**Kick-off: free-standing toilet surround frame**

Our hire and care-shop customers want a frame that stands round a toilet and gives a handhold on each side, for people who can no longer sit down and rise unaided. Many live in rented homes, so nothing may be fixed to the wall, floor or toilet. We plan 20,000 a year at a factory cost of no more than €25.

**Use**
- Users weigh up to 150 kg. They press on both sides at once, at times 15° outward from vertical, a dozen times a day for ten years.
- Grips stand 230 to 290 mm above seats that are 400 to 480 mm high, so 630 to 770 mm from the floor, and can be set within 15 mm of any height between.
- Grips are no thicker than 30 mm, for small or stiff hands.
- At its widest there is at least 420 mm between the grips. It closes by at least 40 mm for slight users.
- Free play at a grip is under 2 mm each way, since a rattle frightens people.
- A carer sets it without tools, with no more than 40 N at the fingers.

**Fit**
- Bowls 350 to 380 mm wide stand between its sides.
- Set narrow, it is at most 540 mm wide overall. Its depth on the floor is at most 700 mm at any height.
- Anything that crosses in front of the bowl stays at least 50 mm below the seat.
- It takes the stock rubber feet for 22 mm walking-aid tube that our depots hold.
- Mass is at most 2.5 kg. It comes apart for a carton of 700 × 600 × 200 mm.
- It lives with water, urine and bathroom cleaners.

**Making it**
We bend and weld tube. Our bender holds one radius at a time, and the budget pays for no more than four new moulds.

The designer's answer:

## What a rising person does to the frame

150 kg is 1,470 N, or 735 N down on each grip. At 15° outward, each grip also takes 735 × tan 15° = 197 N sideways. The two sideways pushes oppose each other, so whatever joins the sides must hold them together. A dozen rises a day for ten years is 43,800 cycles.

With a hand at the front end of a grip, about three quarters of one side's load reaches one foot: 550 N.

## Joining two sides round a bowl

| Choice | Taken | Alternative, and why it loses |
|---|---|---|
| Where the sides join | Across the front, open at the rear | Behind the bowl, the pan and its pipe are in the way |
| Number of rails | Two, 85 mm apart | One rail takes the whole outward moment in bending: 73.5 N·m on a 22 × 1.5 spigot (464 mm³) is 158 MPa, against about 165 MPa yield beside a weld |
| Tube | Aluminium 6061 | Steel with 1 mm walls gives about 3.5 kg of tube alone; the limit is 2.5 kg |
| Lock | Pin through both tubes | A friction clamp must hold 1.1 kN; at a friction of 0.2 that needs 5.5 kN of squeeze, from a carer's hand |

Each side is one hoop: front post, sloping grip, level top and rear post. The posts splay 14°, which spreads the feet. A brace ties them together.

The upper rail's clips lie 369 mm below the top of the grip. With the grip 290 mm above the seat, and set one half-step high, they are still 67 mm below the seat.

A free-standing frame this light needs both hands. One hand alone, pushing outward, tips it. Feet that stop this would stand 770 × tan 15° = 206 mm outside each grip, too wide for the brief. The brief has users press on both sides at once, so both rails must carry a warning in 7 mm black letters: "Press on both grips at once. One hand alone tips the frame." It must be heat-transferred into the powder coat, to last as long as the coat does, and stand on two opposite faces, so that one faces up whichever way the rail is fitted. The frame must not go to anyone who can use only one hand, and a sheet in the carton must tell the shop so. Neither warning nor sheet is in the model yet.

## Two tube sizes that telescope

The stock feet fix the inner tube at 22 mm. I use 22 × 1.5 for legs, braces and spigots, and 28 × 2 for hoops and rails. The outer bore is 24 mm, which leaves room for finish and weld distortion. A 26 mm tube with the same wall would leave a 22.0 mm bore and no clearance.

Bare tubes with that clearance would rattle. A collar on each outer tube's end therefore guides the inner tube in a 22.3 mm lip, and a plug in the inner tube's end presses six sprung fingers on the bore. The fingers are 15 mm long, 11 mm of it up to their crest, because they must spring in 0.95 mm a side to pass the lip.

At the wide setting, lip and fingers are 88 mm apart. The coated spigot has 0.07 mm a side in the lip, so the grip, 373 mm above the upper rail, moves about 0.07 × 373 / 88 = 0.3 mm each way. The leg joints add about 0.45 mm at the top hole, and the 6 mm pins in their 6.5 mm holes let a side shift by up to 0.5 mm, so the sum is about 1.3 mm.

## Height and width from one clip

One pin clip does both jobs. Its 6 mm pin crosses four walls, and a sprung band keeps it in.

- **Height:** eight leg holes at 25 mm pitch put the grip at 623 to 792 mm, in steps of 24.3 mm. Seven would stop at 768, within the 15 mm allowed; the eighth costs one more hole and covers the full 770.
- **Width:** two holes in each spigot, 25 mm apart, give 416, 441 and 466 mm between the hoops.

At the top hole 103 mm of leg stays in the post. At the wide setting 73 mm of spigot stays in the rail.

## Where the outward push ends up

The push bends the front post at the upper spigot: 197 N × 373 mm = 73.5 N·m. The hoop's section modulus is 992 mm³, so the push alone gives about 74 MPa, or 111 MPa with a factor of 1.5; the downward load adds to it. Tube welded in T4 and then aged yields at about 165 MPa beside the weld.

The rails take the moment as a couple. Over 82.5 mm of height that is 890 N, and the upper rail also carries the 197 N, so its pins hold 1.1 kN. Double shear is 1,090 / (2 × 28.3) = 19 MPa. The middle of the grip also lies about 236 mm behind the rails, so the push bends them sideways: 197 × 236 / 2 = 23 N·m in each, or 83 MPa at a spigot's pin hole (277 mm³).

Hoops and rails in 26 × 1.6 tube (705 mm³) would save 0.36 kg, but the push alone would give 104 MPa and an estimated life of 29,000 cycles, against 43,800. In 28 × 2.5 tube they would be stronger, but add about 0.3 kg and break the mass limit. At 74 MPa the estimate is 29,000 × (104 / 74)³, about 80,000 cycles for the push alone.

The downward load shortens that. At the top hole a foot stands 94 mm outside the joint of post and brace, and 376 mm below it. With a friction of only 0.1 under the foot, 550 N × 94 mm − 55 N × 376 mm = 31 N·m is left to bend the post, or 31 MPa at right angles to the push. Together they make √(74² + 31²) = 80 MPa, and 84 with the squeeze along the post. The estimated life is then 29,000 × (104 / 84)³, about 55,000 cycles.

## Pieces at 20,000 frames a year

| Piece (per frame) | Material | Process and what it asks |
|---|---|---|
| Hoop (2) | 6061-T6, white powder coat | Bent in T4: three bends in one plane at one 56 mm radius, with at least 58 mm straight between |
| Brace (2) | 6061-T6, white | Sawn, both saddles notched in one jig; its closed hollow vents through a 3 mm hole into each post |
| Spigot (4) | 6061-T6, white | Sawn, notched and drilled in one jig; free end deburred |
| Rail (2) | 6061-T6, white | Sawn, drilled and reamed; ends plugged for coating so that the bores stay bare; warning to be heat-transferred into the coat |
| Leg (4) | 6061-T6, anodised | Sawn, holes drilled before anodising |
| Collar (8) | Polypropylene | Moulded; draft, and crush ribs for the press fit |
| Guide plug (8) | Polypropylene | Moulded; lead-ins both ways |
| Clip band (8) | Acetal | Moulded round the pin's head |
| Clip pin (8) | Stainless 304 | Cold headed in one blow; small head |

Brace and spigots are TIG welded to the hoop with 3.5 mm fillets of ER4043. The posts are then reamed, because welding pulls the bore, and the frame is aged to T6 and coated with its mouths plugged.

The cost aim decides the shared pieces. Posts and rails use the same tube, so one collar, one plug and one clip serve all eight telescopes, each from one mould. That is three moulds of the four allowed.

The band is acetal rather than nylon, which softens as it takes up moisture.

**Bought:** the ferrule for 22 mm tube, with a steel washer moulded in under the tube's end, and the filler rod.

## Putting it together

1. Weld, ream, age and coat the side frames.
2. Press collars on posts and rails, and plugs into spigots and legs. Push a ferrule onto each leg.
3. Slide both rails onto one side frame, then bring in the other. Fit four clips.
4. Slide in the legs and clip all four at the same hole.

## Against the brief

| Target | Verdict |
|---|---|
| No fixings | Met |
| 150 kg, 15° outward | To be tested; hand estimate 74 MPa from the push at the upper spigot weld, 84 with the downward load, against about 165 |
| Dozen rises a day, ten years | To be tested; for the heaviest user who puts full weight outward every time, estimated 55,000 cycles against 43,800, a thin margin for a weld. At half body weight the estimate is 440,000 |
| Grips 630 to 770 mm, within 15 | Met: 623 to 792, within 12.2 |
| Grip at most 30 mm | Met: 28.2 coated |
| Between grips 420, closing by 40 | Met: 466, closing by 50 |
| Play under 2 mm | To be tested; estimate about 1.3 while the plugs' fingers hold, but over 4 under a push that springs them in, so the fingers or the pins' fit must change |
| No tools, 40 N | No tools: met. Force to be tested; estimate 21 to 29 N to pull a clip |
| Bowl 380 mm wide | Met: 409 between the feet at the narrowest |
| Width 540, depth 700 | Met: 479 over the feet; 531 to 615 |
| Crossing 50 mm below seat | Met: 67 |
| Stock feet | Met |
| Mass 2.5 kg | Met: about 2.4, of which 2.1 is tube |
| Carton | Met: side frames face to face, one shifted 40 mm, take about 545 × 530 × 180; legs and rails lie between |
| Wet room | To be tested; every tube is coated or anodised outside, and the pins are stainless. Bleach and acid descalers attack acetal: if the clip bands fail in them, they need another plastic |
| €25 | Not costed, which must be done before release; served by shared mouldings, two tube sizes and stock feet |
| Four moulds, one radius | Met: three, and one |

Trade-offs I accept:
- The stock feet follow the leg's 14° lean, so they bear on their inner edge first. Their hold on a wet floor has to be tested; if they slip, the posts must splay less, which shortens the footprint.
- With its clip out, a leg pulls right out of the post.
- The fingers take an estimated 60 N a tube to push in past the lip when the frame is put together. Setting height or width never takes them through it.
- The level part of the grip is straight for only 58 mm, so a palm runs onto the bends.

Still open:
- The hoops' life under the full outward push: holds up release until a cycling test bears out the estimate.
- The feet's hold on wet floors: holds up release until tested.
- A push on the grip can spring the plug's fingers in, and the inner tube then has 1 mm a side to move in. At the wide setting that lets the grip give by 1 × 373 / 88 = 4.2 mm, more than the 2 mm allowed for free play. The fingers must be stiffer, or the pins fit closer in their holes. Play has to be tested under a push as well as by shaking.
- Legs have no drain. Water that gets in stays until the ferrule is pulled off. Each leg needs a drain hole just above the ferrule, and a stopper in the end below it.
- Tipping under one hand: the buyer has yet to say whether the shops can keep the frame from people who may push with one hand. If not, the feet must stand wider than the brief allows.

design.py (build123d, millimetres) builds the pieces and their assembly, and ends with product, the parts list, where each made piece names the folder of its shop programs. Its other words: bodies: what moves as one, the first standing still; joins: how the copies of a body hold; joints: a tree, each at 0 in the pose drawn; after: joints that move first; holds_by: the pair that keeps a setting, or hand, or load; lifted: off the floor for this move; flexible: thin and springy; stops: copies that meet at the end of a range; followers: pushed along until they touch; order: each copy with the way it comes from, and how far; show: about six seconds of the product at work; comes_out: pulls right out; in_place: wound, tied or threaded where it sits; limbs: a latch, tab or flap that bends as part of its piece; carries: the load of its use; yearly: how many are made in a year; spec: the ratings, loads, sizes and flows of such a product.

FILE: design.py
"""Free-standing toilet surround frame: two welded side frames, two rails, four telescopic legs and eight pin clips."""
from math import cos, radians, sin, tan

from build123d import *


# Telescoping pair of drawn tubes: the inner one runs on a collar and a guide plug, clear of the outer one's bore
TUBE_D, INNER_D = 28, 22  # hoops and rails; legs, braces and spigots
TUBE_WALL, INNER_WALL = 2, 1.5
HOLE_D, PITCH = 6.5, 25  # pin holes, with room for the coat, and the step of height and width

# Side frame; places on a post are measured along it from its mouth
INNER_WIDTH = 416
MOUTH_SPAN, HOOP_RISE = 458, 526
SPLAY, GRIP_SLOPE = 14, 45
BEND_R = 56
PIN_AT, BRACE_AT, KNEE_AT = 40, 132, 445
RAILS_AT = (73, 158)
BEAD = 3.5  # leg of the fillet weld round each saddle
VENT_D, VENT_AT = 3, 128  # vents and drains the brace into the posts, at the bottom of its bore
SADDLE_TIP = 9.1  # from a post's axis to the blunt tips of a saddle, under the weld
SPIGOT_REACH, SPIGOT_HOLES = 121, 2

# Rail
RAIL_LENGTH, RAIL_HOLE_AT = 398, 24

# Leg
LOWEST_HOLE = 121  # above the sole
SETTING = 3  # holes below the pinned one
LEG_LENGTH, LEG_HOLES = 350, 8

# Stock ferrule for 22 mm walking-aid tube
FOOT_D, FOOT_H, NECK_D, NECK_AT, NECK_R = 35, 13, 30, 24, 30
FERRULE_H, FERRULE_R, RIM_R = 43, 1.5, 2
SOCKET_D, SOLE_T = 21.2, 8  # the socket stretches over the leg
TREAD_RADII, TREAD_W, TREAD_DEPTH = (4, 8, 12), 2, 1.5
WASHER_D, WASHER_T = 25, 1.5  # moulded in, and wider than the tube that stands on it

# Collar
COLLAR_D, COLLAR_H, NOSE_D, NOSE_H = 31.5, 18, 28.5, 3.5
LIP_BORE, LIP_T, LEAD_IN = 22.3, 3, 0.5  # the bush in which a 22.03 anodised leg or 22.16 coated spigot runs

# Press fits of collar and guide plug: the seat is tight at its root, and V ribs with ramped ends crush all along it
SEAT_TIGHT = 0.1
RIBS, RIB_R, CRUSH, RAMP_H = 16, 0.8, 0.25, 2

# Guide plug in the inner end of each leg and spigot
SHANK_H, PLUG_BORE, FLANGE_T = 12, 16, 2
CREST_D, CREST_AT, PLUG_TIP_D, PLUG_H = 24.2, 13, 22, 17  # the fingers press on the bore, and spring in to pass the collar's lip
FINGERS, FINGER_T, SLIT_W = 6, 1.6, 1.5

# Pin clip; places along the pin are measured from the tube's axis
BAND_D, BAND_W, BAND_R, TIP_ANGLE = 34.6, 17, 0.8, 46
ARM_ARCH, TIP_PRELOAD = 0.8, 0.2  # the arms arch over the tube and their tips press on it
BOSS_D, BOSS_TOP, BOSS_FOOT, BOSS_FOOT_W = 11, 20.5, 12, 22
PIN_D, PIN_TIP, PIN_NOSE_R = 6, 18, 2.5
HEAD_D, HEAD_T, HEAD_AT, HEAD_R = 9, 2, 16, 0.4  # moulded into the boss

# Mouldings
DRAFT, SEAT_DRAFT, RIB_DRAFT = 1, 0.5, 0.75

TUBE_BORE, INNER_BORE = TUBE_D - 2 * TUBE_WALL, INNER_D - 2 * INNER_WALL
POST_X = (INNER_WIDTH + TUBE_D) / 2
BRACE_SPAN = MOUTH_SPAN - 2 * BRACE_AT * sin(radians(SPLAY))
BRACE_LENGTH = round(BRACE_SPAN - 2 * SADDLE_TIP)
RAIL_PIN_X = RAIL_LENGTH / 2 - RAIL_HOLE_AT
SPIGOT_HOLES_AT = [POST_X - RAIL_PIN_X + k * PITCH for k in range(SPIGOT_HOLES)]
LEG_END = SOLE_T + WASHER_T
LEG_HOLES_AT = [LOWEST_HOLE - LEG_END + k * PITCH for k in range(LEG_HOLES)]
LEG_OUT = LOWEST_HOLE + SETTING * PITCH - PIN_AT
MOUTH_Z = (LEG_OUT - FERRULE_R) * cos(radians(SPLAY)) + (FOOT_D / 2 - FERRULE_R) * sin(radians(SPLAY)) + FERRULE_R

# The mouths of a hoop's posts: z runs up the post, -y points outward
FRONT, REAR = (Rot(Z=turn) * Pos(Y=-MOUTH_SPAN / 2) * Rot(X=-SPLAY) for turn in (0, 180))
KNEE = (FRONT * Pos(Z=KNEE_AT)).position
HOOP_CORNERS = [
    FRONT.position,
    KNEE,
    Vector(0, KNEE.Y + (HOOP_RISE - KNEE.Z) / tan(radians(GRIP_SLOPE)), HOOP_RISE),
    Vector(0, MOUTH_SPAN / 2 - HOOP_RISE * tan(radians(SPLAY)), HOOP_RISE),
    REAR.position,
]
PIN_IN_BAND = Rot(X=-90)


def drilled_tube(d, wall, start, end, holes):
    """A straight tube along z, with pin holes along y."""
    with BuildPart() as tube:
        with BuildSketch(Plane.XY.offset(start)):
            Circle(d / 2)
            Circle(d / 2 - wall, mode=Mode.SUBTRACT)
        extrude(amount=end - start)
        with Locations([(0, 0, z) for z in holes]):
            Cylinder(HOLE_D / 2, 2 * d, rotation=(90, 0, 0), mode=Mode.SUBTRACT)
    return tube.part


def make_hoop():
    """Front post, sloping grip, top run and rear post, bent from one tube."""
    with BuildPart() as hoop:
        with BuildLine():
            FilletPolyline(*HOOP_CORNERS, radius=BEND_R)
        with BuildSketch(Plane(FRONT)):
            Circle(TUBE_D / 2)
            Circle(TUBE_D / 2 - TUBE_WALL, mode=Mode.SUBTRACT)
        sweep()
        with Locations(FRONT, REAR):
            with Locations((0, 0, PIN_AT)):
                Cylinder(HOLE_D / 2, 2 * TUBE_D, rotation=(90, 0, 0), mode=Mode.SUBTRACT)
            with Locations((0, TUBE_D / 2, VENT_AT)):
                Cylinder(VENT_D / 2, TUBE_D / 2, rotation=(90, 0, 0), mode=Mode.SUBTRACT)
    return hoop.part


def make_brace():
    """Along x, with a saddle for a splayed post at each end."""
    with BuildPart() as brace:
        with BuildSketch(Plane.YZ):
            Circle(INNER_D / 2)
            Circle(INNER_D / 2 - INNER_WALL, mode=Mode.SUBTRACT)
        extrude(amount=BRACE_LENGTH / 2, both=True)
        for end in (-1, 1):
            with Locations((end * BRACE_SPAN / 2, 0, 0)):
                Cylinder(TUBE_D / 2, 2 * TUBE_D, rotation=(0, -end * SPLAY, 0), mode=Mode.SUBTRACT)
    return brace.part


def make_spigot():
    """Along z, with its saddle round a post on the x axis."""
    with BuildPart() as spigot:
        add(drilled_tube(INNER_D, INNER_WALL, SADDLE_TIP, SPIGOT_REACH, SPIGOT_HOLES_AT))
        Cylinder(TUBE_D / 2, 2 * TUBE_D, rotation=(0, 90, 0), mode=Mode.SUBTRACT)
    return spigot.part


def make_rail():
    return drilled_tube(TUBE_D, TUBE_WALL, -RAIL_LENGTH / 2, RAIL_LENGTH / 2, (-RAIL_PIN_X, RAIL_PIN_X))


def make_leg():
    return drilled_tube(INNER_D, INNER_WALL, 0, LEG_LENGTH, LEG_HOLES_AT)


def weld_bead(lean):
    """The fillet round a tube along z, where it meets a post that leans so far from the x axis."""
    with BuildPart() as bead:
        Cylinder(TUBE_D / 2, 2 * TUBE_D, rotation=(0, 90 + lean, 0))
        Cylinder(INNER_D / 2, TUBE_D, align=(Align.CENTER, Align.CENTER, Align.MIN))
        tubes = bead.part
        chamfer(bead.edges(Select.NEW), BEAD)
        add(tubes, mode=Mode.SUBTRACT)
    return bead.part


def make_spigot_weld():
    return weld_bead(0)


def make_brace_weld():
    return weld_bead(SPLAY)


def crush_ribs(radius, length, side):
    """Ribs from z = 0 on a seat of that radius: down a shank for side 1, up a bore for -1."""
    with BuildPart() as rib:
        for z, size in ((0, RIB_R), (length - RAMP_H, RIB_R - (length - RAMP_H) * tan(radians(RIB_DRAFT))), (length, RIB_R / 4)):
            with BuildSketch(Plane.XY.offset(-side * z)):
                RegularPolygon(size, 4)
        loft(ruled=True)
    return [place * rib.part for place in PolarLocations(radius + side * (CRUSH - RIB_R), RIBS)]


def make_collar():
    """The outer tube's end seats on the lip at z = 0; the lip stands in over its cut edge and guides the inner tube."""
    rim, seat = COLLAR_H - LIP_T, (TUBE_D - SEAT_TIGHT) / 2
    with BuildPart() as collar:
        with BuildSketch(Plane.XZ) as section:
            Polygon((LIP_BORE / 2, -LIP_T), (NOSE_D / 2, -LIP_T), (COLLAR_D / 2 - (COLLAR_H - NOSE_H) * tan(radians(DRAFT)), NOSE_H - LIP_T),
                    (COLLAR_D / 2, rim), (seat + rim * tan(radians(SEAT_DRAFT)), rim), (seat, 0),
                    (LIP_BORE / 2 + LIP_T * tan(radians(SEAT_DRAFT)), 0), align=None)
            chamfer(section.vertices().sort_by(Axis.X)[:2], LEAD_IN)
            chamfer(section.vertices().group_by(Axis.Y)[-1].sort_by(Axis.X)[0], LEAD_IN)
        revolve(axis=Axis.Z)
        add(crush_ribs(TUBE_D / 2, rim, -1))
    return collar.part


def make_guide_plug():
    """The shank is pressed into the inner tube, whose end meets the flange at z = 0; a slit cone of fingers stands on the flange."""
    with BuildPart() as plug:
        with BuildSketch():
            Circle((INNER_BORE + SEAT_TIGHT) / 2)
        extrude(amount=-SHANK_H, taper=SEAT_DRAFT)
        add(crush_ribs(INNER_BORE / 2, SHANK_H, 1))
        with BuildSketch(Plane.XZ):
            Polygon((0, 0), (INNER_D / 2, 0), (CREST_D / 2, CREST_AT), (PLUG_TIP_D / 2, PLUG_H), (CREST_D / 2 - FINGER_T, PLUG_H),
                    (INNER_D / 2 - FINGER_T, FLANGE_T), (0, FLANGE_T), align=None)
        revolve(axis=Axis.Z)
        with BuildSketch(Plane.XY.offset(-SHANK_H)):
            Circle(PLUG_BORE / 2)
        extrude(amount=SHANK_H + FLANGE_T, taper=-SEAT_DRAFT, mode=Mode.SUBTRACT)
        with BuildSketch(Plane.XY.offset(FLANGE_T)):
            with PolarLocations(INNER_D / 2, FINGERS, start_angle=180 / FINGERS):
                Rectangle(4 * FINGER_T, SLIT_W)
        extrude(amount=PLUG_H, taper=-DRAFT, mode=Mode.SUBTRACT)
    return plug.part


def make_ferrule():
    with BuildPart() as ferrule:
        with BuildSketch(Plane.XZ) as section:
            Polygon((0, 0), (FOOT_D / 2, 0), (FOOT_D / 2, FOOT_H), (NECK_D / 2, NECK_AT), (NECK_D / 2, FERRULE_H),
                    (SOCKET_D / 2, FERRULE_H), (SOCKET_D / 2, SOLE_T), (0, SOLE_T), align=None)
            for height, radius in ((0, FERRULE_R), (NECK_AT, NECK_R), (FERRULE_H, RIM_R)):
                fillet(section.vertices().filter_by(lambda v: v.X > INNER_D / 2 and abs(v.Y - height) < 0.01), radius)
            with Locations([(r, 0) for r in TREAD_RADII]):
                Rectangle(TREAD_W, 2 * TREAD_DEPTH, mode=Mode.SUBTRACT)
        revolve(axis=Axis.Z)
        add(Pos(Z=SOLE_T) * make_ferrule_washer(), mode=Mode.SUBTRACT)
    return ferrule.part


def make_ferrule_washer():
    with BuildPart() as washer:
        with BuildSketch():
            Circle(WASHER_D / 2)
        extrude(amount=WASHER_T)
    return washer.part


def pin_section():
    """Half the pin's section: x is the radius."""
    with BuildSketch() as section:
        Polygon((0, -HEAD_AT - HEAD_T), (HEAD_D / 2, -HEAD_AT - HEAD_T), (HEAD_D / 2, -HEAD_AT),
                (PIN_D / 2, -HEAD_AT), (PIN_D / 2, PIN_TIP), (0, PIN_TIP), align=None)
        fillet(section.vertices().filter_by(lambda v: v.X > 0 and v.Y > 0), PIN_NOSE_R)
        fillet(section.vertices().filter_by(lambda v: v.X > 0 and v.Y < 0), HEAD_R)
    return section.sketch


def make_clip_pin():
    with BuildPart() as pin:
        revolve(Plane.XZ * pin_section(), Axis.Z)
    return pin.part


def make_clip_band():
    """A C round z, with the boss toward -y. It bears on the tube under the boss and at its two tips."""
    tip = Vector(sin(radians(TIP_ANGLE)), cos(radians(TIP_ANGLE)))
    with BuildPart() as band:
        with BuildSketch():
            with BuildLine():
                outer = ThreePointArc((0, -BAND_D / 2), (BAND_D / 2, 0), tip * BAND_D / 2)
                inner = ThreePointArc((0, -TUBE_D / 2), (TUBE_D / 2 + ARM_ARCH, 0), tip * (TUBE_D / 2 - TIP_PRELOAD))
                Line(outer @ 0, inner @ 0)
                Line(outer @ 1, inner @ 1)
            make_face()
        extrude(amount=BAND_W / 2)
        draft(band.faces().filter_by(Plane.XY, reverse=True).filter_by(Plane.YZ, reverse=True), Plane.XY, DRAFT)
        fillet(band.edges().filter_by(lambda e: e.center().Y > 0 and e.length > BAND_W / 4 and e.geom_type != GeomType.CIRCLE), BAND_R)
        mirror(about=Plane.XY)
        mirror(about=Plane.YZ)
        with BuildPart():
            with BuildSketch(Plane.XZ.offset(BOSS_FOOT)):
                Ellipse(BOSS_FOOT_W / 2, (BAND_W - BAND_R) / 2)
            with BuildSketch(Plane.XZ.offset(BOSS_TOP)):
                Circle(BOSS_D / 2)
            loft()
            Cylinder((BAND_D + TUBE_D) / 4, BAND_W, mode=Mode.SUBTRACT)
        fillet(band.faces().sort_by(Axis.Y)[0].edges(), BAND_R)
        add(PIN_IN_BAND * make_clip_pin(), mode=Mode.SUBTRACT)
    return band.part


# Places: left before right, front before rear, lower before upper
SIDES = [Pos(side * POST_X, 0, MOUTH_Z) for side in (-1, 1)]
POSTS = [side * post for side in SIDES for post in (FRONT, REAR)]
RAILS = [Pos(Z=MOUTH_Z) * FRONT * Pos(Z=at) for at in RAILS_AT]
RAIL_ENDS = [rail * Rot(Y=turn) for turn in (90, -90) for rail in RAILS]  # z points inward
BRACES = [side * Pos(Z=BRACE_AT * cos(radians(SPLAY))) * Rot(Z=90) for side in SIDES]
BRACE_ENDS = [brace * Rot(Z=turn) * Pos(X=-BRACE_SPAN / 2) * Rot(Y=90) for brace in BRACES for turn in (0, 180)]  # z points inward
SPIGOTS = [end * Pos(Z=-POST_X) for end in RAIL_ENDS]
LEGS = [post * Pos(Z=LEG_END - LEG_OUT) for post in POSTS]
PLUGS = [leg * Pos(Z=LEG_LENGTH) for leg in LEGS] + [spigot * Pos(Z=SPIGOT_REACH) for spigot in SPIGOTS]
CLIPS = [post * Pos(Z=PIN_AT) for post in POSTS] + [end * Pos(Z=-RAIL_PIN_X) for end in RAIL_ENDS]

if __name__ == "__main__":
    hoop, brace, spigot, rail, leg = make_hoop(), make_brace(), make_spigot(), make_rail(), make_leg()
    collar, plug, ferrule, washer = make_collar(), make_guide_plug(), make_ferrule(), make_ferrule_washer()
    band, pin, brace_weld, spigot_weld = make_clip_band(), make_clip_pin(), make_brace_weld(), make_spigot_weld()
    assembly = Compound(children=[
        *[side * hoop for side in SIDES],  # Hoop
        *[place * brace for place in BRACES],  # Brace
        *[end * brace_weld for end in BRACE_ENDS],  # Brace weld
        *[place * spigot for place in SPIGOTS],  # Spigot
        *[place * spigot_weld for place in SPIGOTS],  # Spigot weld
        *[place * Rot(Y=90) * rail for place in RAILS],  # Rail
        *[post * collar for post in POSTS],  # Collar
        *[end * Pos(Z=-RAIL_LENGTH / 2) * collar for end in RAIL_ENDS],  # Collar
        *[place * leg for place in LEGS],  # Leg
        *[place * plug for place in PLUGS],  # Guide plug
        *[post * Pos(Z=SOLE_T - LEG_OUT) * washer for post in POSTS],  # Ferrule washer
        *[post * Pos(Z=-LEG_OUT) * ferrule for post in POSTS],  # Ferrule
        *[clip * band for clip in CLIPS],  # Clip band
        *[clip * PIN_IN_BAND * pin for clip in CLIPS],  # Clip pin
    ])


def way(place, x, y, z):
    """A direction of that place, in the product's frame."""
    return list((place * Pos(x, y, z)).position - place.position)


# Travels: a spigot and a leg pulled right out, or pushed home against a collar
SPIGOT_IN = SPIGOT_REACH + PLUG_H - POST_X + RAIL_LENGTH / 2 + LIP_T
LEG_IN = LEG_END + LEG_LENGTH + PLUG_H - LEG_OUT + LIP_T
SPIGOT_HOME = (INNER_WIDTH - RAIL_LENGTH) / 2 - LIP_T - BEAD + LEAD_IN
LEG_HOME = LEG_OUT - FERRULE_H - LIP_T
CLIP_OUT = PIN_TIP + INNER_D / 2 + 0.2  # frees the inner tube; the hand goes on and takes the clip right off
# A clip's arms bend all along their curve, 3.7 at the tip at 1.6% strain, for a pull of 21 to 29 N
ARM_ROOT, ARM_SPREAD = Vector(7.5, -12.9), 9.8
RATED_NEWTONS, PUSH_ANGLE = 1470, 15  # a user of 150 kg, who pushes the grips down and outward
GRIP = (HOOP_CORNERS[2] + HOOP_CORNERS[3]) / 2

FOUR, EIGHT = range(1, 5), range(1, 9)
FRAMES = {1: "left frame", 2: "right frame"}
CLIP_BODY = ["left frame"] * 2 + ["right frame"] * 2 + ["rails"] * 4
CLIP_TUBE = ["Hoop-1"] * 2 + ["Hoop-2"] * 2 + ["Rail-1", "Rail-2"] * 2
INNER_TUBE = [f"{tube}-{n}" for tube in ("Leg", "Spigot") for n in FOUR]
ARMS = [(f"clip {n} arm {letter}", n, side) for n in EIGHT for letter, side in (("A", -1), ("B", 1))]
ALUMINIUM = "aluminium 6061-T6"  # as finished: the hoop is bent and welded in T4, and the side frame is then aged
WHITE, GREY = "#f4f4f4 paint", "#8e8e8e plastic"
FILLER = {"bought": "TIG filler rod ER4043, laid as a fillet", "material": "aluminium", "finish": WHITE}
FERRULE = "walking-aid ferrule for 22 mm tube, steel washer moulded in"


def reset(hole, wider):
    """Pull the clips, slide the legs to that hole and the side frames apart, and clip them again."""
    slides = {f"leg {n}": (hole - SETTING) * PITCH for n in FOUR} | {"left width": wider, "right width": wider}
    return [{"move": {f"clip {n}": CLIP_OUT for n in EIGHT}, "seconds": 0.7},
            {"move": slides, "seconds": 1.6},
            {"move": {f"clip {n}": 0 for n in EIGHT}, "seconds": 0.7}]


product = {
    "name": "Toilet surround frame",
    "yearly": 20000,
    "pieces": {
        "Hoop": {"folder": "hoop", "material": ALUMINIUM, "finish": WHITE},
        "Brace": {"folder": "brace", "material": ALUMINIUM, "finish": WHITE},
        "Spigot": {"folder": "spigot", "material": ALUMINIUM, "finish": WHITE},
        "Brace weld": FILLER,
        "Spigot weld": FILLER,
        "Rail": {"folder": "rail", "material": ALUMINIUM, "finish": WHITE},
        "Leg": {"folder": "leg", "material": ALUMINIUM, "finish": "#909090 anodised aluminium"},
        "Collar": {"folder": "collar", "material": "PP", "finish": GREY},
        "Guide plug": {"folder": "guide_plug", "material": "PP", "finish": "#e6e2d2 plastic", "flexible": True},
        "Clip band": {"folder": "clip_band", "material": "acetal (POM)", "finish": GREY},
        "Clip pin": {"folder": "clip_pin", "material": "stainless steel 304", "finish": "stainless steel"},
        "Ferrule": {"bought": FERRULE, "material": "rubber EPDM", "finish": "#6c6c6c rubber"},
        "Ferrule washer": {"bought": FERRULE, "material": "steel DC01", "finish": "zinc steel"},
    },
    "bodies": {
        **{frame: [f"Hoop-{k}", f"Brace-{k}", *(copy for n in (2 * k - 1, 2 * k) for copy in (
            f"Brace weld-{n}", f"Spigot-{n}", f"Spigot weld-{n}", f"Collar-{n}", f"Guide plug-{n + 4}"))] for k, frame in FRAMES.items()},
        # The two rails are separate and move as one only while one side's clips hold them
        "rails": ["Rail-1", "Rail-2", *(f"Collar-{n + 4}" for n in FOUR)],
        **{f"leg {n}": [f"Leg-{n}", f"Guide plug-{n}", f"Ferrule-{n}", f"Ferrule washer-{n}"] for n in FOUR},
        **{f"clip {n}": [f"Clip band-{n}", f"Clip pin-{n}"] for n in EIGHT},
    },
    "joins": [
        *([f"Brace-{k}", f"Hoop-{k}", "weld"] for k in FRAMES),
        *([f"Spigot-{n}", CLIP_TUBE[n - 1], "weld"] for n in FOUR),
        *([f"{bead}-{n}", CLIP_TUBE[n - 1], "weld"] for bead in ("Brace weld", "Spigot weld") for n in FOUR),
        *([f"Collar-{n}", CLIP_TUBE[n - 1], "press"] for n in EIGHT),
        *([f"Guide plug-{n}", INNER_TUBE[n - 1], "press"] for n in EIGHT),
        *([f"Ferrule-{n}", f"Leg-{n}", "press"] for n in FOUR),
        *([f"Clip band-{n}", f"Clip pin-{n}", "overmould"] for n in EIGHT),
    ],

    "joints": [
        *({"name": name, "type": "slide", "on": on, "moves": moves, "at": list(CLIPS[n - 1].position), "axis": [1, 0, 0],
           "range": [-SPIGOT_HOME, SPIGOT_IN], "comes_out": True, "after": {f"clip {n}": CLIP_OUT, f"clip {n + 1}": CLIP_OUT},
           "holds_by": [f"Clip pin-{n}", f"Spigot-{n - 4}"]}
          for name, on, moves, n in (("left width", "left frame", "rails", 5), ("right width", "rails", "right frame", 7))),
        *({"name": f"leg {n}", "type": "slide", "on": CLIP_BODY[n - 1], "moves": f"leg {n}", "at": list(post.position),
           "axis": way(post, 0, 0, -1), "range": [-LEG_HOME, LEG_IN], "comes_out": True, "lifted": True,
           "after": {f"clip {n}": CLIP_OUT}, "holds_by": [f"Clip pin-{n}", f"Leg-{n}"]} for n, post in enumerate(POSTS, 1)),
        *({"name": f"clip {n}", "type": "slide", "on": CLIP_BODY[n - 1], "moves": f"clip {n}", "at": list(clip.position),
           "axis": way(clip, 0, -1, 0), "range": [0, CLIP_OUT], "comes_out": True} for n, clip in enumerate(CLIPS, 1)),
    ],
    "stops": [
        {"joint": "left width", "at": -SPIGOT_HOME, "between": ["Collar-5", "Spigot weld-1"]},
        {"joint": "right width", "at": -SPIGOT_HOME, "between": ["Collar-7", "Spigot weld-3"]},
        *({"joint": f"leg {n}", "at": -LEG_HOME, "between": [f"Ferrule-{n}", f"Collar-{n}"]} for n in FOUR),
    ],
    "limbs": [{"name": arm, "of": f"Clip band-{n}",
               "box": [[min(side * ARM_ROOT.X, side * BAND_D), -BAND_D, -BAND_W], [max(side * ARM_ROOT.X, side * BAND_D), BAND_D, BAND_W]],
               "at": list((CLIPS[n - 1] * Pos(side * ARM_ROOT.X, ARM_ROOT.Y)).position),
               "axis": way(CLIPS[n - 1], 0, 0, -side), "range": [0, ARM_SPREAD]} for arm, n, side in ARMS],
    "followers": [{"joint": arm, "between": [arm, CLIP_TUBE[n - 1]], "toward": -1} for arm, n, _ in ARMS],

    "order": [
        *({"group": frame, "steps": [
            # The beads are laid molten, in place; the frame is reamed, aged and coated before its collars and plugs go on
            {"put": [f"Hoop-{k}"]},
            {"put": [f"Brace-{k}"], "from": [0, 0, -1], "travel": BRACE_AT + TUBE_D},
            {"put": [f"Spigot-{2 * k - 1}", f"Spigot-{2 * k}"], "from": way(RAIL_ENDS[2 * k - 1], 0, 0, 1), "travel": TUBE_D},
            *({"put": [f"{bead}-{2 * k - 1}", f"{bead}-{2 * k}"], "in_place": "poured"} for bead in ("Brace weld", "Spigot weld")),
            *({"put": [f"Collar-{n}"], "from": way(POSTS[n - 1], 0, 0, -1), "travel": COLLAR_H} for n in (2 * k - 1, 2 * k)),
            {"put": [f"Guide plug-{2 * k + 3}", f"Guide plug-{2 * k + 4}"], "from": way(RAIL_ENDS[2 * k - 1], 0, 0, 1), "travel": INNER_D},
        ]} for k, frame in FRAMES.items()),
        *({"group": f"rail {k}", "steps": [
            {"put": [f"Rail-{k}"]},
            {"put": [f"Collar-{k + 4}"], "from": [-1, 0, 0], "travel": COLLAR_H},
            {"put": [f"Collar-{k + 6}"], "from": [1, 0, 0], "travel": COLLAR_H},
        ]} for k in (1, 2)),
        *({"group": f"leg {n}", "steps": [
            {"put": [f"Leg-{n}"]},
            {"put": [f"Ferrule-{n}", f"Ferrule washer-{n}"], "from": way(post, 0, 0, -1), "travel": FERRULE_H},
            {"put": [f"Guide plug-{n}"], "from": way(post, 0, 0, 1), "travel": INNER_D},
        ]} for n, post in enumerate(POSTS, 1)),
        # The band has no way onto its pin: it is moulded round the head
        *({"group": f"clip {n}", "steps": [
            {"put": [f"Clip pin-{n}"]},
            {"put": [f"Clip band-{n}"], "from": way(clip, 0, -1, 0), "travel": BAND_D},
        ]} for n, clip in enumerate(CLIPS, 1)),
        {"put": ["@left frame"]},
        *({"put": [group], "from": [1, 0, 0], "travel": SPIGOT_REACH} for group in ("@rail 1", "@rail 2", "@right frame")),
        *({"put": [f"@clip {n}"], "from": way(CLIPS[n - 1], 0, -1, 0), "travel": BAND_D} for n in EIGHT[4:]),
        *({"put": [f"@leg {n}"], "from": way(post, 0, 0, -1), "travel": LEG_LENGTH} for n, post in enumerate(POSTS, 1)),
        *({"put": [f"@clip {n}"], "from": way(CLIPS[n - 1], 0, -1, 0), "travel": BAND_D} for n in FOUR),
    ],
    "show": reset(LEG_HOLES - 1, PITCH) + reset(0, 0),
    "carries": [{"on": ["Hoop-1", "Hoop-2"], "newtons": RATED_NEWTONS}],
    "spec": {"size": [None, 567, 695], "grams": 2380,
             "loads": [{"on": f"Hoop-{k}", "newtons": round(RATED_NEWTONS / 2 / cos(radians(PUSH_ANGLE))),
                        "at": list((side * Pos(GRIP)).position), "way": way(Rot(Y=lean), 0, 0, -1)}
                       for k, side, lean in zip(FRAMES, SIDES, (PUSH_ANGLE, -PUSH_ANGLE))]},
}
